**Hand-over: picking arm, after the customer visit**

The customer is a specialist robot maker that sells through dealers in warehouse equipment. They need a collaborative six-axis picking robot arm with a suction tool. It stands on a table beside people and moves cartons between totes. Volume: 4,000 a year. Dealers install and repair it, so they must be able to exchange a joint on site with hand tools.

**Performance**
- Reach 1,300 mm; 12.5 kg at the flange, centred up to 80 mm from it.
- Base and shoulder 120°/s, other joints 180°/s. Travel a full turn each way; elbow 160° each way.
- Repeatability ±0.1 mm.
- Lifts cartons to 0.5 kg at -0.6 bar, and items to 3 kg after a quick change.
- Picks from the floor of totes 250 mm deep. Whatever enters them is under 55 mm across.
- Notices light contact at the tool.
- If power fails, it holds itself and its load; the tool sinks 50 mm at most. Service staff can move a joint without power.
- ISO 10218-1.

**Limits**
- Shoulder axis at least 330 mm above the table.
- 45 kg complete, for two fitters.
- Behind the shoulder the cell is free to 750 mm from the base axis.
- IP54, 0 to 50 °C.

**Interfaces**
- Table: 120 mm opening, six M10 bolts from below on a 150 mm circle.
- Some dealers mount the bare arm on their own plate: four M8 and two 8 mm pins on a 170 mm circle. That plate may be closed underneath.
- Existing control box: 48 V, RS-485, 350 W in usual work.
- Air from below the table: 6 mm vacuum hose, 4 mm sensing hose.
- Tools: ISO 9409-1-50-4-M6; M8 eight-pin socket, 24 V, 1.5 A lasting.

The maker machines, welds, assembles and tests in house. Its regular suppliers cover forging, castings, sheet metal, springs, extrusions, printed parts, plastics, rubber, gears, motors, electronics and coatings.

## Design

**What 12.5 kg does at full stretch**

The flange's centre can lie √(119.85² + 116.55²) = 167 mm from the first wrist axis, and the load's centre 80 mm further, at 247 mm. The shoulder is worst off with the arm level and the hand turned that way. The load then lies 612.7 + 571.55 + 247 = 1,431 mm out, and 12.5 × 9.81 × 1.431 = 175 N m. I estimate another 120 N m for the arm's own weight, so about 295 N m. The elbow sees 100 N m of load and about 143 in all. The first wrist joint sees 30 N m of load, and about 34 in all. The base axis lifts nothing; it only speeds the arm up and stops it.

**Three joint sizes, each with its own motor**

Motors in the base with belts up the arm would keep the links light, but belts over two 600 mm links stretch, and the outer joints' drives would need nested shafts through every joint before them. So each joint is a module with motor, gear, brake and drive.

One size for all six would be simplest. The bought gear, motor and bearings weigh 4.0 kg in the shoulder size, 1.9 in the elbow's and 0.85 in the wrist's. Using the large size throughout adds 11.5 kg, and three such wrists put about 110 N m more on the shoulder. Both the mass limit and the shoulder motor rule that out. I use two large modules, one medium and three small.

**Gears without play**

A planetary gear with only 3 arc minutes of play lets the tool move 1.1 mm at 1,300 mm. Strain wave gears of 101:1 have practically none, and leave room for a hollow shaft. At 80% efficiency the motors give:
- base and shoulder: 3.5 × 101 × 0.8 = 283 N m, rated 280, peak 330
- elbow: 1.75 × 101 × 0.8 = 141 N m, rated 140, peak 150
- wrists: 0.5 × 101 × 0.8 = 40 N m, peak 54

The shoulder's 120°/s needs 2,020 rpm and the others' 180°/s needs 3,030; the motors are rated for 2,020, 3,030 and 4,000. Each gear's crossed roller bearing carries the next link. An 18-bit encoder on the output resolves 0.031 mm at full reach, and its two opposed read heads average out a shift of the ring.

**Standing still without power**

A plain disc brake for the shoulder needs 4.2 N m at the motor, which over two faces of 30 mm mean radius at 0.4 friction is 175 N of spring. A coil would have to hold that off all day. Instead a 5 mm pin drops between the six arms of a star wheel; its spring pushes with 1 to 2 N and the solenoid holds on 2 W. The wheel slips between two linings under a 230 N wave washer, at 4.2 × 101 = 424 N m at the joint. Gear friction adds about a quarter, so the structure must bear 530 N m, and the gear takes 840 in an emergency.

The price is free travel: if the pin lands on an arm, the wheel can turn up to 60° before the next one stops it. With everything stretched out, the cup lies 1,621 mm from the shoulder, 1,009 from the elbow and 437 from the first wrist axis, and sinks by 17, 10 and 5 mm. The caught wheel then slips: with 12.5 kg the shoulder has gained 295 N m × 0.0104 rad = 3.1 J, which 424 − 295 = 129 N m stop in a further 0.024 rad, or 34 mm at the load, if gear friction doesn't help. The elbow, with 197 − 143 = 54 N m to stop it, and the first wrist joint, with 81 − 34 = 47, slip in the same way and add 22 and 2 mm, so the load sinks 26 + 34 + 22 + 2 = 84 mm, 4 of them from the wrist.

Four arms, 90° apart, would let it sink 127 mm. Twelve would halve the 84 mm, but at the elbow's 3,030 rpm their gaps leave the pin 0.6 ms, in which its spring drives it in by less than 0.1 mm. Six leave it 2.3 ms and 0.8 mm, beside arms 2 mm thick.

**Links that don't spring**

The upper arm is a 104 × 3 mm tube of 6061-T6. At 530 N m it sees only 23 MPa, and beside a weld it yields at about 115, so stiffness decides, unless the welds' fatigue does, which has still to be worked out. Bending of this tube under the payload at 1,300 mm moves the tool 0.55 mm; an 80 × 3 tube would give 1.2 mm. The forearm carries less and is 81 × 2.5 mm. Turned ends are welded on. A quarter bend after the elbow brings the forearm back beside the base axis.

**Seams a dealer can open**

Flanges with axial screws would stand out past the housings. Here a spigot sits in a neck, held by radial countersunk screws under a rubber band. The large seam has twenty M4. At 530 N m of bending the most loaded one takes 2 × 530 / (20 × 0.0685) = 774 N; what its seat and thread in the aluminium bear is still to be calculated. The band, a slide ring backed by foam, the gear's lip seal and the cap gaskets are to keep out dust and splashes.

**Wires inside, air outside**

Supply and data run through the hollow axles from board to board. As far as the elbow each pole is three AWG20 wires, 4 A each at the 12 A breaker. A full turn twists them by an estimated 2,130° a metre in the large joints and 3,100 in the wrists, fairly near the 2,550 and 3,440 they bear, so their life must be tested.

The hoses could also go through the axles, but they would twist a full turn in 96 to 135 mm, and changing one would mean opening every joint. They run outside, in a conduit as far as the wrist, with loops of 1,600 mm at the shoulder, 900 at the elbow and 1,050 at the wrist. Near the ends of travel these bend tighter than is good for long life, and with two wrist joints wound far round the hoses can wrap the wrist and kink. Picking moves must stay away from there.

**Foot, riser and tool**

A tall foot would give the height in one piece, but dealers also mount the bare arm. So a 98.5 mm aluminium foot stands on a separate 190 mm steel riser. A notch lets the cable out sideways on a closed plate.

The tool is a 45 mm stem with a slim cup holder, reaching 282 mm below its adapter. A 20 mm cup gives 314 mm² × 0.06 = 19 N. A 45 mm cup on the same G1/8 thread gives 95 N. Motor current alone would hide light contact behind gear friction, so a force sensor sits in the flange. Its 100 N range counts from the load it was zeroed with, as 12.5 kg alone weighs 123 N.

**Making 4,000 a year**

Housings, 24,000 a year, are die cast in A380 with about 1° of draft and then bored. The elbow bend's curved hollow can't release a solid core, so it is gravity cast in A356 round sand. Caps, brake guards and bushes are injection moulded, bands compression moulded. Output flanges and end plates are turned from 7075-T6, shafts from 42CrMo4 with ground seats. The other plates are laser cut. Gears, motors, bearings, solenoids, encoders and the force sensor are bought.

**Building and repairing**

Each module is built and tested on the bench: stator and guard bonded in, gear unit screwed down, then output, brake, heat plate, board. The modules are joined from the foot upward, wires threaded at each seam; then come the caps, and last the tool and hoses. To change a joint, the dealer takes off the caps, draws the plugs, cuts the ties, rolls back the bands and undoes the seam screws.

**Check against the brief**

- Reach: met, 1,304 mm to the last joint's axis.
- Payload: not shown in motion, by estimate 295 against 330 N m at the shoulder and 143 against 150 at the elbow; to be worked out from weighed parts and tested, as little is left to speed up at full stretch. A long hold there is slightly over the rated 280 and 140: missed. It heats the shoulder motor 11% more than the rated torque does, so the controller must end it after a minute, and slowly lower the arm onto its brakes, which hold it without the motors. If the customer needs longer, motors and gears must grow.
- Speeds: met by the motors' ratings. Travel: met by the joints, with software limits and no hard stops; but on the table the shoulder misses its full turn, as the 613 mm upper arm can't pass straight down from 371 mm up. Two wrist joints can't both be wound far round, as the hoses may kink: missed. The controller must bar both; the model's joint ranges don't yet. It has to keep the elbow's axis at least 180 mm above the table, which leaves 120 mm free under the elbow and gives the shoulder 216° in all; and to let only one wrist joint at a time stand more than half a turn from its zero. Whether that spares the hoses is to be tested; whether the travel left will do is for the customer to say. Hose life at the ends: to be tested, with longer loops that bend less.
- Repeatability, light contact, IP54, 0 to 50 °C, 350 W: to be tested.
- Cartons: plain lifting met, 19 N for 4.9 N of weight; 3 kg too with the larger cup, 95 N for 29 N, but that cup isn't in the model yet. The grip in fast sideways moves and on leaky card must be worked out and tested.
- Totes: met by the tool, 282 mm deep and under 50 mm across; whether the hoses beside it stay clear of the rim, to be tested.
- Power failure: up to 32 mm of sinking from standstill before the brake slips, 84 mm with a full load after it: missed. In shoulder and elbow a second pin half a gap off the first would halve these two joints' 80 mm and, with the wrist's 4, leave about 44 mm, but the pins need solenoids, more 12 V current and room on the heat plate and the board; to be tested. From full speed downward it is missed by far: the load alone, at 3.0 m/s, brings 56 J, which 129 N m stop in 0.43 rad, or 620 mm. The motors must first brake the arm, from an energy store yet to be sized; as they have only 330 − 295 = 35 N m to spare at full stretch, the controller must also limit the downward speed there, to a value yet to be worked out. A carton stays on the cup only while the vacuum source runs: missed if that stops too. The hose needs a tank behind a non-return valve, sized by the cartons' leakage, and a valve that shuts the tank off while the cup lets go, but joins it to the hose without power.
- Moving by hand: met, by a knob on the brake, but only with the cap off and the arm held up.
- ISO 10218-1: to be tested. Two controllers in each joint can each stop it; their performance level and the arm's force on people it hits must be calculated.
- Shoulder height: met, 370.7 mm.
- Mass: met by estimate, 40.5 kg without the outside cable.
- Lines behind the shoulder: about 680 mm as laid, met; over all travel, to be tested.
- Table: bolts and opening met, but the air conduit comes up outside the riser and needs a hole of its own, 151 mm from the base axis: missed. It must come up through the 120 mm opening and out of the riser's wall; that bend has to be tried.
- Plate, 48 V and RS-485, hose sizes, flange and socket: met as given. But the conduit's first three eyes sit on the riser, so the bare arm lacks them: missed. It needs a holder on the foot.
- Joint exchange on site: hand tools suffice for the exchange, but the new joint's zero must then be measured on the arm; to be tested.

Still missing from the model below:
- before release: second brake pins in shoulder and elbow, vacuum tank and valves, energy store, controller limits, longer hose loops, 45 mm cup, the bare arm's conduit holder
- holding up the riser only: the conduit's hole

design.py (build123d, millimetres) builds the pieces and their assembly, and ends with product, the parts list, where each made piece names the folder of its shop programs. Its other words: bodies: what moves as one, the first standing still; joins: how the copies of a body hold; joints: a tree, each at 0 in the pose drawn; stops: copies that meet at the end of a range; couples: gears, screws, belts and cables; springs: their two ends; order: each copy with the way it comes from, and how far; show: about six seconds of the product at work; stands: false if it is held, hung or bolted down; mounted: what a wall, door or bench holds; yearly: how many are made in a year; spec: the ratings, loads, sizes and flows of such a product; drives: what moves each axis; tools: tool points with their payload; harnesses: wires and cables with their ends, holds and runs, cut to length; tolerances: datums, sizes and fits that matter, by piece. Part 1 of 4:

FILE: design.py
"""Six-axis collaborative picking arm, 1300 mm reach, on its riser, with suction tool and conduit."""
import math
from collections import defaultdict
from functools import cache
from types import SimpleNamespace

from build123d import *


# ---------------------------------------------------------------- axes and pose
SHOULDER_HEIGHT = 180.7  # foot to J2
UPPER_ARM = 612.7  # J2 to J3
FOREARM = 571.55  # J3 to J4
UPPER_OFFSET, FOREARM_OFFSET, WRIST_OFFSET = 176, 39, 174.15  # both tubes and J5, beside J1
WRIST_LENGTH = 119.85  # J4 to J6
FLANGE_LENGTH = 116.55  # J5 to the tool flange's face
YAW, LEAN, ELBOW_BEND = -23, -32, 134.5
WRIST_PITCH = LEAN + ELBOW_BEND - 90  # keeps J5 level
TURN_RANGE, ELBOW_RANGE = 360, 160  # each way from a joint's zero; the elbow module turns further, but the folded arm then meets itself
ZEROS = (0, -LEAN, -ELBOW_BEND, 90 - WRIST_PITCH, 0, 0)
RATIO = 101  # 200 teeth on the flexspline, 202 in the output ring

# ---------------------------------------------------------------- fits and fasteners
EDGE = 0.4  # lead-in on turned edges
SLIP, SPIGOT_PLAY, PILOT_PLAY, BOND, PRESS, TUBE_PRESS, BEARING_FIT, SEAT_BOND = 0.04, 0.06, 0.02, 0.05, 0.03, 0.05, 0.01, 0.02  # on the diameter
DOWEL_PRESS = 0.02  # the seat of a pressed dowel, ISO 2338 m6, is reamed so much under size
DRAFT = 1
DRILL_POINT = 0.3  # in diameters
PITCH = {2: 0.4, 3: 0.5, 4: 0.7, 5: 0.8, 6: 1, 8: 1.25, 10: 1.5}
CLEAR = {3: 3.4, 4: 4.5, 5: 5.5, 6: 6.6, 8: 8.5}
CAP_HEAD = {3: 5.5, 4: 7, 5: 8.5, 6: 10, 8: 13}  # ISO 4762
HEX_KEY = {3: 2.5, 4: 3, 5: 4, 6: 5, 8: 6}
SUNK_HEAD, SUNK_BELOW = 2.24, 0.3  # ISO 10642: head in diameters; its depth under the face
G18, G18_PITCH = 9.73, 0.907  # ISO 228 G1/8
STANDOFF_AF, STANDOFF_THREAD, STANDOFF_TAPPED = 5.5, 6, 7

# ---------------------------------------------------------------- seams
SLIDE_GAP, NOSE_RELIEF = 1.2, 0.8  # a neck ends so far short of the seam, and the next housing begins so far beyond it
SLIDE_RING, SLIDE_RING_INSET = 1, 0.5  # it shows as a thin line beside the band
BACKING, BACKING_SQUEEZED = 1.5, SLIDE_GAP + NOSE_RELIEF - SLIDE_RING  # closed-cell foam that keeps the slide ring on the housing
BAND_GAP, BAND_STRETCH = 0.5, 1.6  # a band's bore is moulded so much under its seat, and still grips when the joint is warm
KEY, KEY_LENGTH, KEY_SUNK, KEY_AT, KEY_SLOT, KEY_SLOT_DEPTH = 3, 6, 3.5, 3, 3.2, 5  # pin in a blind hole that clocks a seam


def seam_size(name, d, band, rubber, bore, wall, screw, length, count, edge):
    """A greased spigot in a neck, held by radial screws under a rubber band; z = 0 at the band's far edge. The screws stand edge from the neck's end."""
    s = SimpleNamespace(**locals())
    s.neck_d, s.neck = d - 2 * rubber, band - SLIDE_GAP
    s.z_screw, s.z_tip = -SLIDE_GAP - edge, -band + 0.5
    s.angles = [(k + 0.5) * 360 / count for k in range(count)]
    return s


SHOULDER_SEAM = seam_size("Shoulder", d=151, band=14, rubber=1.5, bore=137, wall=8, screw=4, length=12, count=20, edge=7.4)
ELBOW_SEAM = seam_size("Elbow", d=117, band=14, rubber=1.5, bore=105, wall=8, screw=4, length=12, count=12, edge=7.4)
FOREARM_SEAM = seam_size("Forearm", d=107, band=14, rubber=1.5, bore=95, wall=8, screw=4, length=12, count=12, edge=7.4)
WRIST_SEAM = seam_size("Wrist", d=90, band=10, rubber=1.2, bore=79, wall=6, screw=3, length=10, count=10, edge=5)

# ---------------------------------------------------------------- joint modules
BEARING_WIDTH, TUBE_BEARING_WIDTH = 7, 4  # series 68 and 67
PLATE_PILOT, PLATE_ROOM = 1, 0.4  # the end plate is centred in the flexspline's rim, and stays clear of the housing's bore
WEB, SLEEVE, POST, POST_THREAD, RIB = 4, 3.5, 7.5, 8, 3  # housing: floor behind the gear, stator sleeve, posts of the heat plate
GEAR_WALL = 3  # round the gear, inside the port
STAR, STAR_ARMS, STAR_ROOT, STAR_TIP = 2, 6, 10, 5  # brake star: thickness, arms, their widths; it is light, as the pin stops it dead
LINING, LINING_FRICTION, PRESSURE_RING, SHAFT_FLAT = 0.5, 0.4, 1, 0.6  # a lining on each face of the star; two flats of the shaft drive the pressure ring
WAVES, WAVE_SWING, WAVE_BITE = 4, 0.6, 0.15  # wave washer: its swing as fitted, and how far it is drawn into pressure ring and shim
SHIM, WASHER_WIDTH = 0.5, 5  # the shim is picked with a torque wrench on the star, and sets the slip torque
SHIM_OUTSIDE = {28: 40, 35: 45, 40: 50}  # DIN 988, by the bore
CODE_RING, CODE_GAP = 3.5, 0.4  # encoder rings and their air gap
CODE_PITCH, CODE_RELIEF, CODE_SHIM, CODE_SHIM_WIDTH = 0.5, 0.8, 0.5, 4  # the motor's ring screws onto a shim, which is picked by a depth gauge from the posts
CODE_NOTCH, CODE_NOTCH_DEPTH = 3, 1  # for a socket spanner with two lugs, in the rim outside the track
CODE_HUB, CODE_HUB_WALL, CODE_SLEEVE = 4.5, 4, 0.9  # the output's ring stands with a sleeve on a shim on the tube's bearing
SLEEVE_SHIM = 1  # picked from 0.4 to 1.6 in steps of 0.05, by a depth gauge from the read heads to the bearing
CABLE_TUBE_WALL, TUBE_FLAT = 2.5, 0.4  # the flat takes the ring's set screw
CREEP_CORD, CREEP_GROOVE, CREEP_DEPTH = 1, 1.4, 0.75  # a dry O-ring centres the tube in its bearing and keeps the inner ring from turning on it
BUSH_WALL, BUSH_SPIGOT, BUSH_LIP, BUSH_PLAY = 1, 4, 2, 0.2  # bell mouth of the cable tube
CAM_KEY, CAM_KEY_LENGTH, CAM_KEY_SUNK, CAM_KEYWAY = 3, 10, 1.8, 1.4  # DIN 6885 A, between shaft and wave generator
GUARD_ROUND = 0.6  # in the corner under a brake guard's floor
GUARD_WALL, GUARD_FLOOR, GUARD_GAP, GUARD_ARCH, GUARD_TONGUE = 1.5, 1.2, 6, 9, 2  # cup round the brake star: gaps for the posts, arch for the motor leads, tongue for the bus
READER = (6, 8, 2.3)
HEAT_PLATE, PAD, BOARD, WIRE_PLATE, WIRE_PLATE_RISE = 4, 0.5, 1.6, 2, 15
DECK_COUNTERBORE, DECK_GRIP, DECK_ROOM = 6.5, 2, 1.6  # the heat plate's screws lie under the board; its bore clears the motor's ring
DECK_DOWEL, DECK_DOWEL_LENGTH, DECK_DOWEL_SUNK, DOWEL_SLOT = 3, 12, 5.5, 1  # two pins in the housing place heat plate and board, each by a hole and a slot
PLATE_DOWEL_HOLE, BOARD_DOWEL_HOLE = 3.02, 3.05
BOARD_SHIM, BOARD_SHIM_D = 0.4, 6  # solid seats of the board, which squeeze the pad by a fifth
PORT_NOTCH, LEAD_NOTCH, STANDOFF_NOTCH = 12, 10, 7.5  # the cap's standoffs stand on the heat plate, clear of the board
PIN_WINDOWS = {"Nano-Fit 2x3": (5, 7), "Nano-Fit 2x2": (2.5, 7), "MR30 3": (8, 5), "VH 3": (8, 5), "PH 2": (2, 5)}  # first pin to last, and width
TIE_BAR, TIE_WAIST, TIE_WAIST_LENGTH, TIE_HEAD = 9, 6, 4, 4.5  # a bar for a cable tie, which its waist keeps in place
TAB_OFFSET, TAB_BEND, TAB_ROOT, STAY_WIDTH = 2, 2, 11.5, 7  # the wire plate's tab: its face from the axis, its bend, and where the stays meet
TIE_MOUNT, TIE_TUNNEL = (4, 7, 12), (1.4, 3.2)  # height, width and length; height and length
CAP_WALL, CAP_LIP, CAP_LIP_HEIGHT, CAP_POCKET, CAP_POCKET_DRAFT = 2, 1.6, 5, 7.5, 5
CAP_DROP, CAP_PLAY = 0.4, 0.25  # the lip goes down over the rim, and hides the gasket
GASKET, GASKET_SQUEEZED, GASKET_WIDTH = 3, 2, 3.2  # closed-cell EPDM
# Pin brake, heights from the heat plate's top
PIN_D, PIN_TIP, PIN_TIP_EDGE, PIN_STUD, PIN_STUD_LENGTH, PIN_STROKE = 5, -11.8, 0.1, 3, 4, 3
GUIDE_D, GUIDE_FOOT, GUIDE_TOP, GUIDE_THREAD, GUIDE_PITCH = 13, -11.5, 4, 10, 0.75
SOLENOID_D, SOLENOID_HEIGHT, SOLENOID_LEADS, PLUNGER_D, PLUNGER_TOP = 13, 22, 19, 7, 16
TAIL_D, KNOB_FOOT, KNOB_D, KNOB_NECK, KNOB_HEIGHT = 2, 25.5, 8, 2.6, 4.6  # with the cap off and the arm held up, the knob frees the brake by hand
SPRING_D, SPRING_WIRE, SPRING_COILS, SPRING_FOOT, SPRING_FITTED, SPRING_FREE = 4, 0.35, 10, 12.5, 8, 15  # 1.3 N with the pin in, 2.2 N with it drawn
PLUNGER_FOOT = GUIDE_TOP + PIN_STROKE


def joint_size(**sizes):
    """z runs along the joint from output to cap, x out of the side port, from where their axes cross."""
    j = SimpleNamespace(**sizes)
    j.r, j.port_r, j.flex_r = j.seam.d / 2, (j.seam.d - j.seam.rubber) / 2, j.frame * 1.27
    j.z_nose = -j.nose
    j.z_lip = j.z_nose + NOSE_RELIEF
    j.z_out = j.z_nose + j.flange
    j.z_ring = j.z_out + j.screw + 1
    j.z_hat = j.z_ring + j.ring
    j.z_plate = j.z_hat + j.hat
    j.z_seat = j.z_plate + j.plate
    j.z_front = j.z_out + 3 - BEARING_WIDTH
    j.z_teeth = j.z_out + 5
    j.z_rear = j.z_seat - 2.5 - BEARING_WIDTH
    j.z_rollers = j.z_hat - 3 - j.roller
    j.z_stack = j.z_seat + 1.5 + j.winding
    j.z_stack_end = j.z_stack + j.stack
    j.z_sleeve = j.z_stack_end + 2.5
    j.z_leads = j.z_stack_end + j.winding + 1.5
    j.z_guard = j.z_leads + 1.2
    j.z_star = j.z_leads + 3.5
    j.z_pressure = j.z_star + STAR + LINING
    j.z_clip = j.z_pressure + PRESSURE_RING + j.wave + WAVE_SWING + SHIM
    j.z_post = j.z_star + 10.5
    j.z_deck = j.z_post + HEAT_PLATE
    j.z_board = j.z_deck + BOARD_SHIM
    j.z_parts = j.z_board + BOARD
    j.z_motor_code = j.z_board - READER[2] - CODE_GAP - CODE_RING
    j.z_shaft_end = j.z_motor_code + CODE_RING
    j.z_steady = j.z_shaft_end - TUBE_BEARING_WIDTH
    j.z_output_code = j.z_parts + READER[2] + CODE_GAP
    j.z_hub = j.z_output_code + CODE_RING + CODE_HUB
    j.z_wire = j.z_deck + WIRE_PLATE_RISE
    j.z_axle_tie, j.z_port_tie = j.crown - 12, j.z_parts + 11
    j.z_key = j.z_teeth + 1 + CAM_KEY_LENGTH / 2
    j.z_mouth = j.z_front - 8
    j.x_face = j.port + j.seam.neck
    j.room_r, j.deck_r, j.post_r = j.gear_d / 2 - 1, j.gear_d / 2 - 2, j.motor_d / 2 + 5.5
    j.collar_r, j.hat_pilot_r, j.lead_r = j.gear_d / 2 - 0.4, j.race_r + 2, j.gap_d / 2 + 2
    j.guard_r = j.motor_d / 2 + 1
    j.washer_d = j.star_bore + 2 * WASHER_WIDTH
    j.wave_newtons = round(2000 * j.brake_nm / LINING_FRICTION / (j.star_bore + j.washer_d), -1)
    j.sockets = {**j.sockets, "brake": "PH 2"}
    j.gear_angles = [(k + 0.5) * 360 / j.screws for k in range(j.screws)]
    return j


# The gears and the two larger motors are built by their suppliers to these sizes. The motors work at 17 kPa in the air gap.
# rated is the lesser of the motor's lasting torque through the gear at 80%, and the gear's largest mean torque (gear_nm: mean, peak, emergency).
# peak is the controller's limit: stretched out with the full payload, shoulder and elbow hold about their rated torque, and speed up more slowly.
# The brakes slip at brake_nm: 424, 197 and 81 N m at the joint, under the gears' peak and 1.4 times the worst load or more.
# The gear's own friction adds a quarter to that, which stays under two thirds of what it bears in an emergency stop.
# lengths are those of the wires: the motor's before and after their glue, the brake's, and supply and data from each plug to its tie.
SHOULDER = joint_size(
    name="Shoulder", seam=SHOULDER_SEAM, nose=81, port=UPPER_OFFSET - 81 - SHOULDER_SEAM.band, blend=5,
    rim=55.5, slope=19, crown=93, tilt=7, dome=4.5, round=12, cap_r=63, cap_angles=(30, 90, 150, 210, 270, 330), stays=(150, 210),
    frame=32, gear_d=142, flange=7, ring=33, hat=4, plate=8, teeth=14, race_r=55.5, roller=5,
    screw=5, screws=12, ring_screw_r=65.5, ring_screw=55, out_screw_r=48, out_screw=20,
    front=(6808, 40, 52), rear=(6809, 45, 58), steady=(6705, 25, 32), cam_bore=43, shaft_bore=30, tube_d=26,
    motor_d=94, stack=27, winding=5.5, gap_d=70, rotor_bore=51, motor_nm=3.5, motor_rpm=2020, motor_amps=15,
    star_bore=40, groove=37.5, clip=1.75, wave=0.6, brake_nm=4.2, brake=(39, 242),
    code_bore=36, motor_code_d=55, output_code_d=44, hub_screw=168, posts=(55, 180, 300), dowels=(90, 330), leads=75, tab=0,
    board_screws=[(63, a) for a in (45, 122, 184, 258, 318)], data={"axle": (54, -16), "port": (54, 16)},
    plugs={"axle": (40, -22), "port": (40, 22), "motor": (50, 112), "brake": (50, 272)}, sockets={"axle": "Nano-Fit 2x3", "port": "Nano-Fit 2x3", "motor": "MR30 3"},
    grams=dict(outer=1350, rollers=69, inner=950, seal=12, flex=270, cam=290, stator=630, rotor=325, front=33, rear=40, steady=7),
    lead_size="AWG16", lengths=dict(motor=(43, 65), brake=45, axle=(70, 90), port=(35, 28)), gear_nm=(280, 430, 840), rated=280, peak=330, speed=120)
ELBOW = joint_size(
    name="Elbow", seam=ELBOW_SEAM, nose=61, port=64, blend=3,
    rim=38.5, slope=22, crown=74, tilt=7, dome=3.5, round=9, cap_r=48, cap_angles=(45, 135, 225, 315), stays=(135, 225),
    frame=25, gear_d=110, flange=5, ring=23, hat=3, plate=5, teeth=11, race_r=42.5, roller=4,
    screw=4, screws=12, ring_screw_r=50.5, ring_screw=40, out_screw_r=37, out_screw=16,
    front=(6806, 30, 42), rear=(6807, 35, 47), steady=(6704, 20, 27), cam_bore=33, shaft_bore=24, tube_d=21,
    motor_d=79, stack=19, winding=5, gap_d=59, rotor_bore=40, motor_nm=1.75, motor_rpm=3030, motor_amps=12,
    star_bore=35, groove=33, clip=1.5, wave=0.45, brake_nm=1.95, brake=(33, 272),
    code_bore=31, motor_code_d=49, output_code_d=40, hub_screw=180, posts=(34, 124, 236, 300), dowels=(88, 330), leads=68, tab=0,
    board_screws=[(48, a) for a in (56, 162, 192, 288)], data={"axle": (45, -17), "port": (45, 19)},
    plugs={"axle": (33, -21), "port": (33, 22), "motor": (42, 105), "brake": (44, 248)}, sockets={"axle": "Nano-Fit 2x2", "port": "Nano-Fit 2x3", "motor": "MR30 3"},
    grams=dict(outer=600, rollers=34, inner=400, seal=7, flex=125, cam=140, stator=345, rotor=180, front=25, rear=29, steady=6),
    lead_size="AWG16", lengths=dict(motor=(34, 56), brake=40, axle=(55, 70), port=(33, 28)), gear_nm=(140, 200, 370), rated=140, peak=150, speed=180)
WRIST_SIZES = dict(
    name="Wrist", seam=WRIST_SEAM, nose=59, blend=4,
    rim=31.5, slope=21, crown=59, tilt=7, dome=2.5, round=6.5, cap_r=35.5, cap_angles=(60, 180, 300), stays=(60, 300),
    frame=20, gear_d=84, flange=4, ring=20, hat=2.5, plate=4.5, teeth=9, race_r=33, roller=3,
    screw=3, screws=8, ring_screw_r=38.5, ring_screw=35, out_screw_r=29.2, out_screw=12,
    front=(6805, 25, 37), rear=(6806, 30, 42), steady=(6703, 17, 23), cam_bore=28, shaft_bore=21, tube_d=18,
    motor_d=60, stack=10, winding=4.5, gap_d=43, rotor_bore=33, motor_nm=0.5, motor_rpm=4000, motor_amps=5.5,
    star_bore=28, groove=26.6, clip=1.5, wave=0.3, brake_nm=0.8, brake=(28, 272),
    code_bore=26, motor_code_d=41, output_code_d=36, hub_screw=205, posts=(43, 195, 317), dowels=(103, 231), leads=87, tab=180,
    board_screws=[(25, 45), (28, 180), (25, 315)], data={"axle": (34, -41), "port": (34, 41)},
    plugs={"axle": (32.5, -24), "port": (32.5, 24), "motor": (31, 126), "brake": (33, 247)}, sockets={"axle": "Nano-Fit 2x2", "port": "Nano-Fit 2x2", "motor": "VH 3"},
    grams=dict(outer=270, rollers=14, inner=190, seal=4, flex=58, cam=70, stator=140, rotor=54, front=21, rear=25, steady=4),
    lead_size="AWG18", lengths=dict(motor=(30, 46), brake=38, axle=(53, 60), port=(30, 35)), gear_nm=(64, 105, 190), rated=40, peak=54, speed=180)
WRIST_NOSE = WRIST_SIZES["nose"] + WRIST_SEAM.band
WRIST = joint_size(port=WRIST_LENGTH - WRIST_NOSE, **WRIST_SIZES)
LONG_WRIST = joint_size(port=WRIST_OFFSET - FOREARM_OFFSET - WRIST_NOSE, **WRIST_SIZES)  # J5 has a longer port

# ---------------------------------------------------------------- tubes and elbow bend
UPPER_TUBE_D, UPPER_TUBE_WALL = 104, 3
FOREARM_TUBE_D, FOREARM_TUBE_WALL = 81, 2.5
TUBE_LAP, LAP_PLAY = 8, 0.6  # pilot that backs the weld, with room for the raw tube's bore; a jig holds the ends in line
TUBE_BLEND = 10  # from a flare into its tube


def tube_end_size(seam, tube_d, tube_wall, land, flare, length, blend):
    return SimpleNamespace(**locals())


SHOULDER_FLARE = tube_end_size(SHOULDER_SEAM, UPPER_TUBE_D, UPPER_TUBE_WALL, land=6, flare=27, length=33, blend=10)
UPPER_COLLAR = tube_end_size(ELBOW_SEAM, UPPER_TUBE_D, UPPER_TUBE_WALL, land=3, flare=9, length=15, blend=6)
FOREARM_FLARE = tube_end_size(FOREARM_SEAM, FOREARM_TUBE_D, FOREARM_TUBE_WALL, land=5, flare=18, length=24, blend=10)
FOREARM_COLLAR = tube_end_size(WRIST_SEAM, FOREARM_TUBE_D, FOREARM_TUBE_WALL, land=4, flare=9, length=15, blend=6)
BEND_R = UPPER_OFFSET - FOREARM_OFFSET - ELBOW.nose - ELBOW_SEAM.band
BEND_WALL = 4.5
UPPER_TUBE = UPPER_ARM - SHOULDER.port - ELBOW.port - sum(e.seam.band + e.length for e in (SHOULDER_FLARE, UPPER_COLLAR))
FOREARM_TUBE = FOREARM - BEND_R - WRIST.port - sum(e.seam.band + e.length for e in (FOREARM_FLARE, FOREARM_COLLAR))

# ---------------------------------------------------------------- foot and riser
FOOT_D, FOOT_RIM, FOOT_BLEND, FOOT_HEIGHT = 190, 18, 12, SHOULDER_HEIGHT - SHOULDER.nose
FOOT_BORE = 130
FOOT_BOLT, FOOT_BOLT_R, FOOT_BOLTS = 8, 85, (0, 90, 180, 270)
POCKET_FLOOR, POCKET_R, POCKET_SPREAD = 20, 8.5, 35
FOOT_DOWEL, FOOT_DOWEL_DEPTH, FOOT_DOWEL_SLOT, FOOT_DOWELS = 8, 9, 10, (45, 225)  # a hole and a slot
RISER_DOWEL_DEPTH = 9
OUTLET_D, OUTLET_Z, OUTLET_ANGLE = 13, 11, -45  # notch, open below, by which the cable leaves when the foot stands on a flat plate
LEDGE_BORE, LEDGE, LEDGE_Z = 112, 8, 70  # so high that the cable bends to the notch inside the foot
GLAND_PLATE_D, GLAND_PLATE, GLAND_SCREW_R, GLAND_SCREWS = 129, 5, 60, (20, 140, 260)
GLAND, GLAND_PITCH, GLAND_THREAD, GLAND_FLATS, GLAND_NUT, GLAND_HEIGHT = 16, 1.5, 8, 19, 21.2, 25
BASE_CABLE, COUPLING_D, COUPLING_THREAD, COUPLING_LENGTH, COUPLING_X, EARTH_X, EARTH_RING = 7.5, 26, 23, 58, 10, 40, 0.8
RISER_D, RISER_HEIGHT, RISER_EDGE = 194, 190, 0.5
RISER_WALL, RISER_TOP, RISER_FOOT, RISER_HOLE = 5, 14, 12, 120
RISER_BOLT, RISER_BOLT_R, RISER_BOLTS = 10, 75, range(0, 360, 60)  # from under the table

# ---------------------------------------------------------------- conduit
CONDUIT_BORE, CONDUIT_D = 22, 29.5
BRACKET_THICK, BRACKET_HEIGHT, BRACKET_REACH, BRACKET_SEAT, BRACKET_COUNTERBORE = 12, 42, 30, 7, 9
BRACKETS = ((-58, 148), (22, 148))  # angle round the riser, height
STRAP_WIDTH, STRAP, SADDLE, HOLDER_RISE, HOLDER_WALL = 18, 1.5, 3, 36, 4
UPPER_HOLDERS, UPPER_HOLDER_TURN = (188, 468), 20  # along the link from J2; round the tube
FOREARM_HOLDERS, FOREARM_HOLDER_TURN = (113, 484), 10
SADDLE_WIDTH, SADDLE_DEPTH = 30, 8
RISER_HOLDER, RISER_HOLDER_SCREWS = (153, 135), (-24, 24)  # angle and height of the eye behind the riser that the shoulder's ring starts from; its screws
HOLDER_SWING = 30  # the eyes at both ends of that ring are set at an angle on their toothed saddles, and lay it behind the shoulder

# ---------------------------------------------------------------- tool flange: z = 0 at its face, the wrist above
ISO_D, ISO_SPIGOT, ISO_BOLT, ISO_BOLT_R, ISO_RECESS, ISO_DEPTH, ISO_PIN = 63, 6.5, 6, 25, 31.5, 6.2, 6  # ISO 9409-1-50-4-M6
ISO_BOLTS, ISO_PIN_ANGLE = (45, 135, 225, 315), 180
TOOL_SEAM_Z = FLANGE_LENGTH - WRIST.nose
TOOL_BODY_D, TOOL_BODY_EDGE = 89, 1.5
FLANGE_D, FLANGE_TOP, FLANGE_SCREW_R, FLANGE_SCREWS = 82, 9.5, 36.5, range(0, 360, 60)
SENSOR_D, SENSOR, SENSOR_RING, SENSOR_HUB, SENSOR_SCREW_R, SENSOR_PILOT = 82, 8, 66, 46, 17, 12
SENSOR_SEAL_BORE, SENSOR_SEAL_CORD, SENSOR_SEAL_GROOVE, SENSOR_SEAL_Z = 80, 2, 2.8, 12.5  # O-ring between the sensor's rim and the skirt
HUB_DOWEL, HUB_DOWEL_LENGTH, HUB_DOWEL_AT, RIM_DOWEL_AT = 5, 10, (18, 0), (FLANGE_SCREW_R, 30)  # they carry J6's torque and clock the flange
TOOL_FLOOR, TOOL_BOARD_RISE, TOOL_BOARD_D, TOOL_BOARD_SCREW_R, TOOL_BOARD_SCREWS = 4, 3, 72, 28, (30, 150, 270)
SENSOR_LEAD, SENSOR_LEAD_HOLE = (17, 180), 7
TOOL_PLUGS = {"bus": (28, 335), "sensor": (27, 225), "io": (17, 90), "data": (28, 250)}
TOOL_TIE, TOOL_TIE_HOLE = (17, 275), 3.5  # a bridge between two holes of the tool board
TOOL_SOCKET_Z, TOOL_SOCKET_ANGLE, TOOL_SOCKET_THREAD, TOOL_SOCKET_PITCH, TOOL_SOCKET_SEAT, TOOL_SOCKET_SPOT = 38, 125, 10, 0.75, 43.6, 15
TOOL_FLOOR_Z = FLANGE_TOP + SENSOR
TOOL_BOARD_Z = TOOL_FLOOR_Z + TOOL_FLOOR + TOOL_BOARD_RISE

# ---------------------------------------------------------------- suction tool
ADAPTER_D, ADAPTER = 76, 22
ADAPTER_GRIP, ADAPTER_COUNTERBORE, ADAPTER_PIN_DEPTH = 12, 11, 8
STEM_D, STEM = 45, 162
STEM_BORE, STEM_THREAD, STEM_PITCH, STEM_SEAL, STEM_SEAL_LENGTH, STEM_BOSS = 34, 36, 1.5, 38.4, 7, 20
O_RING_BORE, O_RING_CORD, O_RING_GROOVE, O_RING_AT = 36, 1.5, 2.2, 3.5
CUP_HOLDER_D, CUP_HOLDER_BODY, CUP_HOLDER_CONE, CUP_HOLDER, CUP_LEDGE_D, CUP_NOSE_D = 44, 66, 78, 95, 29, 25
SPANNER_HOLE, SPANNER_DEPTH, SPANNER_Z, SPANNER_ANGLE = 5, 3, -30, 90  # in stem and cup holder, for a pin spanner DIN 1810 B 45-50
TEST_PORT_Z, TEST_PORT_ANGLE, TEST_PORT_SEAT = -45, -105, 21.3
TEST_PORT_SPOT, TEST_PORT_THREAD, TEST_PORT_BORE = 10, 10, 2.5
AIRWAY, AIRWAY_TOP, CUP_THREAD = 8.8, -6, 10
FITTING_Z, FITTING_SEAT = -11, 36.8
VACUUM_FITTING = SimpleNamespace(angle=0, tube=6, thread=G18, pitch=G18_PITCH, stud=6, flats=13, height=19, bore=4, spot=17)
SENSE_FITTING = SimpleNamespace(angle=25, tube=4, thread=5, pitch=PITCH[5], stud=4, flats=10, height=16.7, bore=2.5, spot=13)
CUP_D, CUP_HEX, CUP_HEIGHT = 20, 5, 20  # holds 19 N at -0.6 bar: for items to 0.6 kg; 3 kg take a 45 mm cup on the same thread
CARTON, CARTON_TURN = (122, 84, 118), 14

UP = (Align.CENTER, Align.CENTER, Align.MIN)
DOWN = (Align.CENTER, Align.CENTER, Align.MAX)


# ================================================================ helpers
def tan(degrees):
    return math.tan(math.radians(degrees))


def polar(r, angle, *z):
    return (r * math.cos(math.radians(angle)), r * math.sin(math.radians(angle)), *z)


def radial(r, angle, z):
    """A place on a round face, with its z pointing outward."""
    return Rot(0, 0, angle) * Pos(r, 0, z) * Rot(0, 90, 0)


def broken(corners, edge=EDGE):
    """The corners (r, z) of a half section, with each square outside corner chamfered."""
    around = [(Vector(*corners[k - 1]), Vector(*b), Vector(*corners[(k + 1) % len(corners)])) for k, b in enumerate(corners)]
    sense = sum(b.cross(c).Z for _, b, c in around)
    points = []
    for a, b, c in around:
        come, go = (b - a).normalized(), (c - b).normalized()
        size = min(edge, 0.4 * (b - a).length, 0.4 * (c - b).length)
        square = b.X > 0 and abs(come.dot(go)) < 1e-6 and come.cross(go).Z * sense > 0
        points += [b - come * size, b + go * size] if square else [b]
    return [(p.X, p.Y) for p in points]


def half_section(points, blends=None):
    """blends gives some of the corners a radius."""
    with BuildSketch(Plane.XZ) as sketch:
        with BuildLine():
            Polyline(*points, close=True)
        make_face()
        for corner, radius in (blends or {}).items():
            fillet(sketch.vertices().sort_by_distance(corner)[0], radius)
    return sketch.sketch


def ring_section(bore, outside, z0, z1):
    return [(bore / 2, z0), (outside / 2, z0), (outside / 2, z1), (bore / 2, z1)]


def make_turned(points):
    with BuildPart() as piece:
        revolve(half_section(points), Axis.Z)
    return piece.part


def make_flat(outline, thickness):
    with BuildPart() as piece:
        extrude(outline, thickness)
    return piece.part


def sunk_d(screw):
    return SUNK_HEAD * screw + 2 * SUNK_BELOW


def drill(places, d, depth):
    """Holes that go down from each place."""
    with Locations(*places):
        Cylinder(d / 2, depth, align=DOWN, mode=Mode.SUBTRACT)


def countersink(places, screw, depth):
    hole, mouth = CLEAR[screw] / 2, sunk_d(screw) / 2
    cutter = make_turned([(0, -depth), (hole, -depth), (hole, hole - mouth), (mouth + 1, 1), (0, 1)])
    with Locations(*places):
        add(cutter, mode=Mode.SUBTRACT)


def cross_drill(places, d, depth):
    """Holes into a round face."""
    drill([at * Pos(0, 0, 0.2) for at in places], d, depth + 0.2)


def blind_drill(places, d, depth):
    """Holes that end in the drill's point."""
    cross_drill(places, d, depth)
    with Locations(*[at * Pos(0, 0, -depth) for at in places]):
        Cone(0, d / 2, DRILL_POINT * d, align=DOWN, mode=Mode.SUBTRACT)


def cut_flats(r, angles, z):
    """Flats at r from the axis, from z to the piece's upper end."""
    with Locations(*[Rot(0, 0, a) * Pos(r, 0, z) for a in angles]):
        Box(r, 2 * r, 2 * r, align=(Align.MIN, Align.CENTER, Align.MIN), mode=Mode.SUBTRACT)


def spot_face(place, d):
    with Locations(place):
        Cylinder(d / 2, 5, align=UP, mode=Mode.SUBTRACT)


def neck_screw_places(s, at):
    return [at * radial(s.neck_d / 2, a, s.z_screw) for a in s.angles]


def spigot_screw_places(s, at):
    return [at * radial(s.bore / 2, a, s.z_screw) for a in s.angles]


def key_place(s, at):
    return at * radial(s.bore / 2, 180, -SLIDE_GAP - KEY_AT)


def cut_neck(s, at):
    """Countersunk holes and key slot of a seam's outer half."""
    countersink(neck_screw_places(s, at), s.screw, (s.neck_d - s.bore) / 2 + 1)
    with Locations(at * Pos(-(s.bore + s.neck_d) / 4, 0, -SLIDE_GAP)):
        Box((s.neck_d - s.bore) / 2 + 2, KEY_SLOT, 2 * KEY_SLOT_DEPTH, mode=Mode.SUBTRACT)


def cut_spigot(s, at):
    """Tapped holes and key pin hole of a seam's inner half."""
    cross_drill(spigot_screw_places(s, at), s.screw, s.wall + 1)
    blind_drill([key_place(s, at)], KEY - DOWEL_PRESS, KEY_SUNK)


def turn_neck(s, at):
    """Band seat and spigot bore on a casting."""
    r, b, end = s.neck_d / 2, s.bore / 2, -SLIDE_GAP
    for points in (ring_section(s.neck_d, s.d + 4, -s.band, 0), [(0, -s.band), (b, -s.band), (b, end - EDGE), (b + EDGE, end), (0, end)]):
        revolve(at * half_section(points), at.z_axis, mode=Mode.SUBTRACT)


def port_place(j):
    return Pos(j.port + j.seam.band, 0, 0) * Rot(0, 90, 0)


def sloped(z, angle):
    """A plane through the joint's axis at z that rises toward the port."""
    return Plane(Pos(0, 0, z) * Rot(0, -angle, 0))


# ================================================================ joint housing and cap
def housing_tee(j, stock=0):
    with BuildPart() as tee:
        with Locations((0, 0, j.z_nose - stock)):
            Cylinder(j.r, 4 * j.r, rotation=(0, 0, 180), align=UP)
        with Locations(Rot(0, 90, 0)):
            Cylinder(j.port_r, j.x_face + stock, align=UP)
    return tee.part


def junction(j, part):
    """The edges where the port meets the barrel."""
    return [e for e in part.edges() for p in [e @ 0.3] if abs(math.hypot(p.X, p.Y) - j.r) + abs(math.hypot(p.Y, p.Z) - j.port_r) < 0.01]


def barrel_room(j):
    floor, height = j.z_seat + WEB, 2 * j.r
    return [(0, floor), (j.room_r, floor), (j.room_r + height * tan(DRAFT), floor + height), (0, floor + height)]


def rear_room(j, stock=0):
    """The hollow under the cap, round stator sleeve, screw bosses, posts and ribs."""
    floor, sleeve_r = j.z_seat + WEB, j.motor_d / 2 + SLEEVE
    rise = j.z_post + stock - floor
    with BuildPart() as room:
        with BuildSketch(Plane.XZ) as hollow:
            Polygon((0, j.z_sleeve), (sleeve_r, j.z_sleeve), (sleeve_r + (j.z_sleeve - floor) * tan(DRAFT), floor), *barrel_room(j)[1:], align=None)
            fillet([v for v in hollow.vertices() if 0 < v.X < j.room_r - 1], 1)
        revolve(axis=Axis.Z)
        with BuildSketch(Plane.XY.offset(floor)):
            with PolarLocations(j.ring_screw_r + j.screw, j.screws, j.gear_angles[0]):
                SlotCenterToCenter(2 * j.screw, 2 * j.screw + 0.6)
        extrude(amount=boss_top(j) - floor, taper=3 * DRAFT, mode=Mode.SUBTRACT)
        with BuildSketch(Plane.XY.offset(floor)):
            with Locations(*[Rot(0, 0, a) * Pos(j.post_r, 0) for a in j.posts + j.dowels]):
                Rectangle(j.r - j.post_r, RIB + 2 * rise * tan(DRAFT), align=(Align.MIN, Align.CENTER))
        extrude(amount=j.z_post - 3 - floor, taper=DRAFT, mode=Mode.SUBTRACT)
        with Locations(*[polar(j.post_r, a, floor) for a in j.posts + j.dowels]):
            Cone(POST / 2 + rise * tan(DRAFT), POST / 2, rise, align=UP, mode=Mode.SUBTRACT)
    return room.part


def boss_top(j):
    return j.z_ring + j.ring_screw


def port_room(j):
    """The hollow of the side port, which opens into the barrel behind the gear."""
    mouth_r, length = j.seam.bore / 2 - 0.3, j.x_face + 2
    with BuildPart() as room:
        with Locations(Rot(0, 90, 0)):
            Cone(mouth_r - length * tan(0.7 * DRAFT), mouth_r, length, align=UP)
        with BuildPart(mode=Mode.SUBTRACT):  # the barrel's wall goes on round the gear
            Cylinder(j.gear_d / 2 + GEAR_WALL, 4 * j.r, rotation=(0, 0, 180))
            split(bisect_by=sloped(boss_top(j) + 3, -1.5 * DRAFT), keep=Keep.BOTTOM)
        revolve(Rot(0, 0, 180) * half_section(barrel_room(j)), Axis.Z, mode=Mode.SUBTRACT)
    return room.part


def gear_bores(j):
    """Gear seat, stator seat and the shoulder behind the stator."""
    gear, stator = j.gear_d / 2, (j.motor_d + BOND) / 2
    return [(0, j.z_nose), (gear + EDGE + NOSE_RELIEF, j.z_nose), (gear, j.z_lip + EDGE), (gear, j.z_seat), (stator + EDGE, j.z_seat), (stator, j.z_seat + EDGE),
            (stator, j.z_stack_end), (stator - 1.2, j.z_stack_end), (stator - 1.2, j.z_sleeve + 1), (0, j.z_sleeve + 1)]


def make_housing(j):
    with BuildPart() as housing:
        add(housing_tee(j))
        add(rear_room(j), mode=Mode.SUBTRACT)
        add(port_room(j), mode=Mode.SUBTRACT)
        revolve(half_section(gear_bores(j)), Axis.Z, mode=Mode.SUBTRACT)
        drill([polar(j.ring_screw_r, a, boss_top(j)) for a in j.gear_angles], j.screw, boss_top(j) - j.z_seat)
        drill([polar(j.post_r, a, j.z_post) for a in j.posts], 3, POST_THREAD)
        blind_drill([Pos(*polar(j.post_r, a, j.z_post)) for a in j.dowels], DECK_DOWEL - DOWEL_PRESS, DECK_DOWEL_SUNK)
        turn_neck(j.seam, port_place(j))
        cut_neck(j.seam, port_place(j))
        fillet(junction(j, housing.part), j.blend)
        split(bisect_by=sloped(j.rim, j.slope), keep=Keep.BOTTOM)
        split(bisect_by=Plane.XY.offset(j.z_lip))
    return housing.part


def rim_outline(j, r):
    return r / math.cos(math.radians(j.slope)), r


def cap_body(j, inset=0):
    """Domed crown on a skirt that runs down to the sloping rim; with an inset, the room under it."""
    crown, foot = sloped(j.crown, j.tilt).offset(-inset), j.rim - CAP_DROP
    skirt = [(0, j.r - 2.2)] if inset else [(CAP_LIP_HEIGHT, j.r - 0.2), (CAP_LIP_HEIGHT - 1, j.r + CAP_LIP - 0.1), (0, j.r + CAP_LIP)]
    with BuildPart() as body:
        with BuildSketch(Plane(crown.origin, x_dir=crown.x_dir, z_dir=-crown.y_dir)):
            with BuildLine():
                dome = TangentArc((0, 0), (j.r - 1.8 - 0.85 * j.round - 0.15 * inset, -j.dome), tangent=(1, 0))
                edge = JernArc(dome @ 1, dome % 1, j.round - inset, -70)
                Polyline(edge @ 1, (0, (edge @ 1).Y), (0, 0))
            make_face()
        revolve(axis=Axis(crown.origin, crown.z_dir))
        with BuildSketch(crown.offset((edge @ 1).Y)):
            Circle((edge @ 1).X)
        for rise, r in skirt:
            with BuildSketch(sloped(foot + rise, j.slope)):
                Ellipse(*rim_outline(j, r))
        loft(ruled=True)
    return body.part


def cap_columns(j):
    """Angle, foot and length of the standoff under each cap screw."""
    columns = []
    for a in j.cap_angles:
        foot = j.z_wire + WIRE_PLATE if a in j.stays else j.z_deck
        skin = j.crown + polar(j.cap_r, a)[0] * tan(j.tilt) - j.dome
        columns.append((a, foot, max(n for n in (12, 15, 18, 20, 25, 30, 35, 40, 45, 50, 55, 60) if foot + n + CAP_WALL + 4.5 < skin)))
    return columns


def cap_pockets(j, wall=0):
    """The screws' recesses, which run out through the crown's edge; with a wall, the bosses round them."""
    with BuildPart() as pockets:
        for a, foot, n in cap_columns(j):
            with BuildSketch(Plane(Rot(0, 0, a) * Pos(j.r, 0, foot + n + CAP_WALL - wall))):
                SlotCenterToCenter(2 * (j.r - j.cap_r), CAP_POCKET + 1.6 * wall)
            extrude(amount=20, taper=-CAP_POCKET_DRAFT)
    return pockets.part


def cap_rebate(j):
    """The room inside the lip, for the housing's rim and the gasket."""
    with BuildPart() as rebate:
        for rise, r in ((-CAP_DROP, j.r + CAP_PLAY + 0.1), (GASKET_SQUEEZED / math.cos(math.radians(j.slope)), j.r + CAP_PLAY)):
            with BuildSketch(sloped(j.rim + rise, j.slope)):
                Ellipse(*rim_outline(j, r))
        loft(ruled=True)
    return rebate.part


def make_cap(j):
    with BuildPart() as cap:
        add(cap_body(j))
        with BuildPart(mode=Mode.SUBTRACT):
            add(cap_body(j, CAP_WALL))
            add(cap_pockets(j, CAP_WALL), mode=Mode.SUBTRACT)
        add(cap_pockets(j), mode=Mode.SUBTRACT)
        add(cap_rebate(j), mode=Mode.SUBTRACT)
        drill([polar(j.cap_r, a, foot + n + CAP_WALL) for a, foot, n in cap_columns(j)], CLEAR[3], CAP_WALL)
    return cap.part


def gasket_outline(j):
    with BuildSketch() as outline:
        Ellipse(*rim_outline(j, j.r))
        Ellipse(*rim_outline(j, j.r - GASKET_WIDTH), mode=Mode.SUBTRACT)
    return outline.sketch


def make_cap_gasket(j):
    return make_flat(gasket_outline(j), GASKET)


def band_section(s):
    return ring_section(s.neck_d - BAND_STRETCH, s.d, -s.band, -BAND_GAP)


def make_band(s):
    return make_turned(band_section(s))


def slide_ring_section(j):
    return ring_section(2 * j.collar_r + 0.2, j.seam.d - 2 * SLIDE_RING_INSET, NOSE_RELIEF - SLIDE_RING, NOSE_RELIEF)


def make_slide_ring(j):
    return make_turned(slide_ring_section(j))


def backing_outline(j):
    with BuildSketch() as outline:
        Circle(j.seam.neck_d / 2)
        Circle(j.collar_r, mode=Mode.SUBTRACT)
    return outline.sketch


def make_backing_ring(j):
    return make_flat(backing_outline(j), BACKING)


# ================================================================ output flange, shaft and end plate
def flange_seat(j):
    return j.z_nose - SLIDE_GAP - 0.8


def flange_hub(j):
    return j.front[2] / 2 + 4


def output_flange_section(j):
    """The front bearing stays clear of the floor of its seat: the rear one alone places the shaft."""
    s, tube, seat, hub = j.seam, j.tube_d / 2 - 0.5, (j.front[2] + SEAT_BOND) / 2, flange_hub(j)
    spigot, pilot, top = (s.bore - SPIGOT_PLAY) / 2, pilot_r(j) - PILOT_PLAY / 2, j.z_front + BEARING_WIDTH
    return broken([(tube, j.z_mouth), (hub, j.z_mouth), (hub, flange_seat(j)), (s.bore / 2 - s.wall, flange_seat(j)), (s.bore / 2 - s.wall, j.z_nose + s.z_tip),
                   (spigot, j.z_nose + s.z_tip), (spigot, j.z_nose - SLIDE_GAP), (j.collar_r, j.z_nose - SLIDE_GAP), (j.collar_r, j.z_out), (pilot, j.z_out), (pilot, top),
                   (seat, top), (seat, j.z_front - 1), (tube, j.z_front - 1)])


def pilot_r(j):
    return math.ceil(j.flex_r)


def make_output_flange(j):
    with BuildPart() as flange:
        revolve(half_section(output_flange_section(j)), Axis.Z)
        drill([polar(j.out_screw_r, a, j.z_out) for a in j.gear_angles], CLEAR[j.screw], j.z_out - flange_seat(j))
        cut_spigot(j.seam, Pos(0, 0, j.z_nose))
    return flange.part


def end_plate_section(j):
    seat, rim, lip = (j.rear[2] + SEAT_BOND) / 2, (j.gear_d - PLATE_ROOM) / 2, j.z_rear + BEARING_WIDTH
    pilot, step, mouth = j.hat_pilot_r - PILOT_PLAY / 2, j.z_plate - PLATE_PILOT, j.z_rear - 0.5
    return broken([(seat, mouth), (seat + 3, mouth), (seat + 3, step), (pilot, step), (pilot, j.z_plate), (rim, j.z_plate), (rim, j.z_seat), (seat - 2, j.z_seat), (seat - 2, lip), (seat, lip)], 0.3)


def make_end_plate(j):
    with BuildPart() as plate:
        revolve(half_section(end_plate_section(j)), Axis.Z)
        drill([polar(j.ring_screw_r, a, j.z_seat) for a in j.gear_angles], CLEAR[j.screw], j.plate)
    return plate.part


def shaft_section(j):
    """Seats of front bearing, wave generator, rear bearing, rotor, brake star and encoder ring; in its end, that of the cable tube's bearing."""
    steps = [(j.front[1] + BEARING_FIT, j.z_front + BEARING_WIDTH), (j.cam_bore + PRESS, j.z_rear + 0.3), (j.rear[1] + BEARING_FIT, j.z_rear + BEARING_WIDTH),
             (j.rotor_bore - BOND, j.z_stack_end), (max(j.rotor_bore + 3, j.washer_d + 1), j.z_star - LINING), (j.star_bore - SLIP, j.z_motor_code - CODE_SHIM), (j.code_bore, j.z_shaft_end)]
    corners, seat = [(j.shaft_bore / 2, j.z_front)], (j.steady[2] - BEARING_FIT) / 2
    for d, z in steps:
        corners += [(d / 2, corners[-1][1]), (d / 2, z)]
    return broken(corners + [(seat, j.z_shaft_end), (seat, j.z_steady), (j.shaft_bore / 2, j.z_steady)], 0.3)


def clip_groove(j):
    return j.groove, j.z_clip - 0.1, j.z_clip + j.clip  # DIN 471, with a shorter collar behind it, which bears 2 MPa


def shaft_flats(j):
    return j.star_bore / 2 - SHAFT_FLAT, (0, 180), j.z_star + STAR - 0.5  # they reach far enough for the linings' wear


def cam_key_place(j):
    return radial(j.cam_bore / 2 - CAM_KEY_SUNK, 0, j.z_key)


def make_cam_key():
    with BuildPart() as key:
        with BuildSketch():
            SlotOverall(CAM_KEY_LENGTH, CAM_KEY)
        extrude(amount=CAM_KEY)
    return key.part


def make_input_shaft(j):
    root, z0, z1 = clip_groove(j)
    with BuildPart() as shaft:
        revolve(half_section(shaft_section(j)), Axis.Z)
        revolve(half_section(ring_section(root, j.star_bore + 1, z0, z1)), Axis.Z, mode=Mode.SUBTRACT)
        cut_flats(*shaft_flats(j))
        add(cam_key_place(j) * make_cam_key(), mode=Mode.SUBTRACT)
    return shaft.part


def cable_tube_section(j):
    r, step, top = j.tube_d / 2, j.z_steady - 1, j.z_hub
    bore, pressed, sliding = r - CABLE_TUBE_WALL, r - 0.5 + TUBE_PRESS / 2, (j.steady[1] - PILOT_PLAY) / 2
    return broken([(bore, j.z_mouth), (pressed, j.z_mouth), (pressed, j.z_front - 1), (r, j.z_front - 1), (r, step), (sliding, step), (sliding, top), (bore, top)], 0.3)


def tube_flat(j):
    return j.steady[1] / 2 - TUBE_FLAT, (j.hub_screw,), j.z_hub - CODE_HUB


def creep_groove(j):
    middle = j.z_steady + TUBE_BEARING_WIDTH / 2
    return j.steady[1] - 2 * CREEP_DEPTH, middle - CREEP_GROOVE / 2, middle + CREEP_GROOVE / 2


def make_cable_tube(j):
    root, z0, z1 = creep_groove(j)
    with BuildPart() as tube:
        revolve(half_section(cable_tube_section(j)), Axis.Z)
        revolve(half_section(ring_section(root, j.tube_d, z0, z1)), Axis.Z, mode=Mode.SUBTRACT)
        cut_flats(*tube_flat(j))
    return tube.part

def bell_mouth(j):
    """The way through the axle bush; z = 0 at the cable tube's end."""
    r, rim = j.tube_d / 2 - CABLE_TUBE_WALL - BUSH_WALL, j.tube_d / 2 - 0.5
    with BuildPart() as room:
        with BuildSketch(Plane.XZ):
            with BuildLine():
                Polyline((r, 0), (r - BUSH_SPIGOT * tan(DRAFT), BUSH_SPIGOT), (0, BUSH_SPIGOT), (0, -BUSH_LIP - 1), (rim, -BUSH_LIP - 1), (rim, -BUSH_LIP), (r + BUSH_LIP, -BUSH_LIP))
                TangentArc((r + BUSH_LIP, -BUSH_LIP), (r, 0), tangent=(-1, 0))
            make_face()
        revolve(axis=Axis.Z)
    return room.part


def make_axle_bush(j):
    spigot, rim = j.tube_d / 2 - CABLE_TUBE_WALL - BUSH_PLAY / 2, j.tube_d / 2 - 0.5
    with BuildPart() as bush:
        revolve(half_section([(0, -BUSH_LIP), (rim, -BUSH_LIP), (rim, 0), (spigot, 0), (spigot - BUSH_SPIGOT * tan(DRAFT), BUSH_SPIGOT), (0, BUSH_SPIGOT)]), Axis.Z)
        add(bell_mouth(j), mode=Mode.SUBTRACT)
    return bush.part


# ================================================================ bought: reducer, bearings, motor, encoders
def make_reducer_outer_ring(j):
    r, z, v = j.race_r + 0.3, j.z_rollers, j.roller - 0.3
    with BuildPart() as ring:
        revolve(half_section(broken([(r + 2, j.z_ring), ((j.gear_d - SPIGOT_PLAY) / 2, j.z_ring), ((j.gear_d - SPIGOT_PLAY) / 2, j.z_hat), (r, j.z_hat),
                                     (r, z + v), (r + v, z), (r, z - v), (r, j.z_ring + 4), (r + 2, j.z_ring + 4)], 0.3)), Axis.Z)
        drill([polar(j.ring_screw_r, a, j.z_hat) for a in j.gear_angles], CLEAR[j.screw], j.ring)
    return ring.part


def output_thread_depth(j):
    return flange_seat(j) + j.out_screw + 1.5 - j.z_out


def make_reducer_toothed_ring(j):
    """Internal teeth, inner raceway and output face in one piece."""
    r, z, v, bore, teeth = j.race_r - 0.3, j.z_rollers, j.roller - 0.3, pilot_r(j), j.flex_r + 0.1
    with BuildPart() as ring:
        revolve(half_section(broken([(bore, j.z_out), (r, j.z_out), (r, z - v), (r - v, z), (r, z + v), (r, j.z_hat - 1), (bore + 1, j.z_hat - 1),
                                     (bore + 1, j.z_teeth + j.teeth), (teeth, j.z_teeth + j.teeth), (teeth, j.z_teeth), (bore, j.z_teeth - 1)], 0.3)), Axis.Z)
        drill([polar(j.out_screw_r, a, j.z_out + output_thread_depth(j)) for a in j.gear_angles], j.screw, output_thread_depth(j))
    return ring.part


def make_crossed_rollers(j):
    d, count = j.roller * math.sqrt(2) - 0.2, 36
    with BuildPart() as rollers:
        revolve(half_section(ring_section(2 * j.race_r - 0.8, 2 * j.race_r + 0.8, j.z_rollers - 0.4, j.z_rollers + 0.4)), Axis.Z)  # cage
        with Locations(*[Rot(0, 0, (k + 0.5) * 360 / count) * Pos(j.race_r, 0, j.z_rollers) * Rot(0, 45 if k % 2 else -45, 0) for k in range(count)]):
            Cylinder(d / 2, d - 0.3)
    return rollers.part


def make_reducer_seal(j):
    lip, back = j.race_r - 0.3, j.race_r + 2.3
    return make_turned([(back, j.z_ring + 0.5), (back, j.z_ring + 4), (back - 0.8, j.z_ring + 4), (back - 0.8, j.z_ring + 1.5), (lip + 0.5, j.z_ring + 3.4), (lip, j.z_ring + 3), (lip + 1, j.z_ring + 0.5)])


def make_flexspline(j):
    """A hat: toothed tube, diaphragm and clamped rim, which its maker centres on the outer ring."""
    r, rim, z = j.flex_r, (j.gear_d - SPIGOT_PLAY) / 2, j.z_hat + 0.6
    with BuildPart() as hat:
        revolve(half_section([(r - 0.9, j.z_teeth), (r, j.z_teeth), (r, j.z_teeth + j.teeth), (r - 0.4, j.z_teeth + j.teeth + 1), (r - 0.4, z), (j.race_r + 1, z), (j.race_r + 2, j.z_hat),
                              (rim, j.z_hat), (rim, j.z_plate), (j.hat_pilot_r, j.z_plate), (j.hat_pilot_r, j.z_plate - PLATE_PILOT - 0.2), (j.race_r + 1, z + 0.5), (r - 0.9, z + 0.5)]), Axis.Z)
        drill([polar(j.ring_screw_r, a, j.z_plate) for a in j.gear_angles], CLEAR[j.screw], j.hat)
    return hat.part


def make_wave_generator(j):
    """Cam in its thin ball bearing; its oval is drawn round"""
    race, ball, z0, z1 = j.flex_r - 1, j.teeth / 2, j.z_teeth + 0.5, j.z_teeth + j.teeth - 0.5
    cam, hub = race - ball - 0.6, j.rear[1] / 2 + 1.8
    with BuildPart() as generator:
        revolve(half_section(broken([(j.cam_bore / 2, z0), (cam, z0), (cam, z1), (hub, z1), (hub, j.z_rear), (j.cam_bore / 2, j.z_rear)], 0.3)), Axis.Z)
        with Locations((0, 0, (z0 + z1) / 2)):
            with PolarLocations(race - 0.8 - ball / 2 + 0.1, 19, 9):
                Sphere(ball / 2 + 0.1, rotation=(0, 0, 90))
        revolve(half_section(ring_section(2 * race - 2, 2 * race, z0, z1)), Axis.Z)
        with Locations((0, 0, z0)):
            Box(j.cam_bore / 2 + CAM_KEYWAY, CAM_KEY, j.z_rear - z0, align=(Align.MIN, Align.CENTER, Align.MIN), mode=Mode.SUBTRACT)
    return generator.part


def bearing_ring(size):
    """Width and thickness of either ring."""
    return (BEARING_WIDTH, 2) if size[0] > 6800 else (TUBE_BEARING_WIDTH, 1.1)


def raceway(size, r):
    """The groove by which the balls hold the inner ring; it is drawn as a V"""
    w, ring = bearing_ring(size)
    return [(r, (w - ring) / 2), (r - 0.4 * ring, w / 2), (r, (w + ring) / 2)]


def make_bearing_inner(size):
    w, ring = bearing_ring(size)
    corners = broken(ring_section(size[1], size[1] + 2 * ring - 0.2, 0, w), 0.15 * ring)
    return make_turned([*corners[:4], *raceway(size, corners[3][0]), *corners[4:]])


def make_bearing_outer(size):
    """Outer ring, balls and both seals as one"""
    w, ring = bearing_ring(size)
    lip, land, r = size[1] / 2 + ring, size[2] / 2 - ring, size[2] / 2
    return make_turned([(lip, 0.3), (land, 0.3), (land, 0), (r - 0.3, 0), (r, 0.3), (r, w - 0.3), (r - 0.3, w), (land, w), (land, w - 0.3), (lip, w - 0.3), *reversed(raceway(size, lip))])


def make_stator(j):
    with BuildPart() as stator:
        revolve(half_section(ring_section(j.gap_d, j.motor_d, j.z_stack, j.z_stack_end)), Axis.Z)
        revolve(half_section(broken(ring_section(j.gap_d + 2, j.motor_d - 4.4, j.z_stack - j.winding, j.z_stack_end + j.winding), 1.2)), Axis.Z)
        with Locations((0, 0, j.z_stack)):
            with PolarLocations(j.gap_d / 2, 18, 10):  # slot openings
                Box(1.6, 1.6, j.stack, align=UP, mode=Mode.SUBTRACT)
        with Locations(Rot(0, 0, j.leads) * Pos(j.lead_r, 0, j.z_leads - 1)):  # the three leads come out here, and stand up inside the stator's outline while it goes in
            Box(1.5, 8, 4, align=(Align.MAX, Align.CENTER, Align.CENTER))
    return stator.part


def make_rotor(j):
    d = j.gap_d - 1.2
    with BuildPart() as rotor:
        revolve(half_section(broken(ring_section(j.rotor_bore, d, j.z_stack, j.z_stack_end), 0.3)), Axis.Z)
        with Locations((0, 0, j.z_stack)):
            with PolarLocations(d / 2, 16, 10):  # gaps between the magnets
                Box(3.6, 1, j.stack, align=UP, mode=Mode.SUBTRACT)
    return rotor.part


def make_motor_encoder_ring(j):
    """With two spanner notches in its rim, and a relief for the run-out of the shaft's thread."""
    with BuildPart() as ring:
        revolve(half_section(broken(ring_section(j.code_bore, j.motor_code_d, j.z_motor_code, j.z_shaft_end), 0.3)), Axis.Z)
        with Locations((0, 0, j.z_motor_code)):
            with PolarLocations(j.motor_code_d / 2, 2, 90):
                Box(2 * CODE_NOTCH_DEPTH, CODE_NOTCH, CODE_RING, align=UP, mode=Mode.SUBTRACT)
        drill([(0, 0, j.z_motor_code + CODE_RELIEF)], j.code_bore + SLIP, CODE_RELIEF)
    return ring.part


def make_encoder_shim(j):
    return make_turned(ring_section(j.code_bore + 0.1, j.code_bore + 2 * CODE_SHIM_WIDTH, 0, CODE_SHIM))


def make_sleeve_shim(j):
    return make_turned(ring_section(j.steady[1] + 0.1, j.steady[1] + 2, 0, SLEEVE_SHIM))


def hub_screw_place(j):
    return radial(j.steady[1] / 2 + CODE_HUB_WALL, j.hub_screw, j.z_hub - CODE_HUB / 2)


def make_output_encoder_ring(j):
    bore, r, foot, back = j.steady[1] / 2, j.output_code_d / 2, j.z_shaft_end + SLEEVE_SHIM, j.z_hub - CODE_HUB
    with BuildPart() as ring:
        revolve(half_section(broken([(bore, foot), (bore + CODE_SLEEVE, foot), (bore + CODE_SLEEVE, j.z_output_code), (r, j.z_output_code), (r, back),
                                     (bore + CODE_HUB_WALL, back), (bore + CODE_HUB_WALL, j.z_hub), (bore, j.z_hub)], 0.2)), Axis.Z)
        cross_drill([hub_screw_place(j)], 3, CODE_HUB_WALL + 1)
    return ring.part


def make_encoder_reader():
    with BuildPart() as reader:
        Box(*READER, align=UP)
        chamfer(reader.faces().sort_by(Axis.Z)[-1].edges(), 0.3)
    return reader.part


def reader_spots(j):
    """Radius and angle of the motor's reader under the board, and of the output's two on top: they stand opposite, so that a shift of ring or board drops out of their mean."""
    return (j.motor_code_d / 2 - CODE_NOTCH_DEPTH - READER[0] / 2, 70), *((j.output_code_d / 2 - 3.2, a) for a in (90, 270))


# ================================================================ brake
def brake_star_outline(j):
    (pin_r, pin_angle), disc = j.brake, j.washer_d / 2 + 2
    root = math.sqrt(disc ** 2 - STAR_ROOT ** 2 / 4) - 0.5
    with BuildSketch() as outline:
        Circle(disc)
        with PolarLocations(0, STAR_ARMS, pin_angle + 180 / STAR_ARMS):
            Polygon((root, -STAR_ROOT / 2), (pin_r + 2, -STAR_TIP / 2), (pin_r + 2, STAR_TIP / 2), (root, STAR_ROOT / 2), align=None)
        fillet(outline.vertices().filter_by(lambda v: abs(v.Y) > 1e-6), 1)
        Circle(j.star_bore / 2 + 0.1, mode=Mode.SUBTRACT)
    return outline.sketch


def make_brake_star(j):
    return make_flat(brake_star_outline(j), STAR)


def make_lining(j):
    return make_turned(ring_section(j.star_bore + 0.3, j.washer_d, 0, LINING))


def pressure_ring_outline(j):
    with BuildSketch() as outline:
        Circle(j.washer_d / 2)
        with BuildSketch(mode=Mode.SUBTRACT):
            Circle(j.star_bore / 2 + 0.1)
            Rectangle(2 * shaft_flats(j)[0] + 0.2, j.washer_d, mode=Mode.INTERSECT)
    return outline.sketch
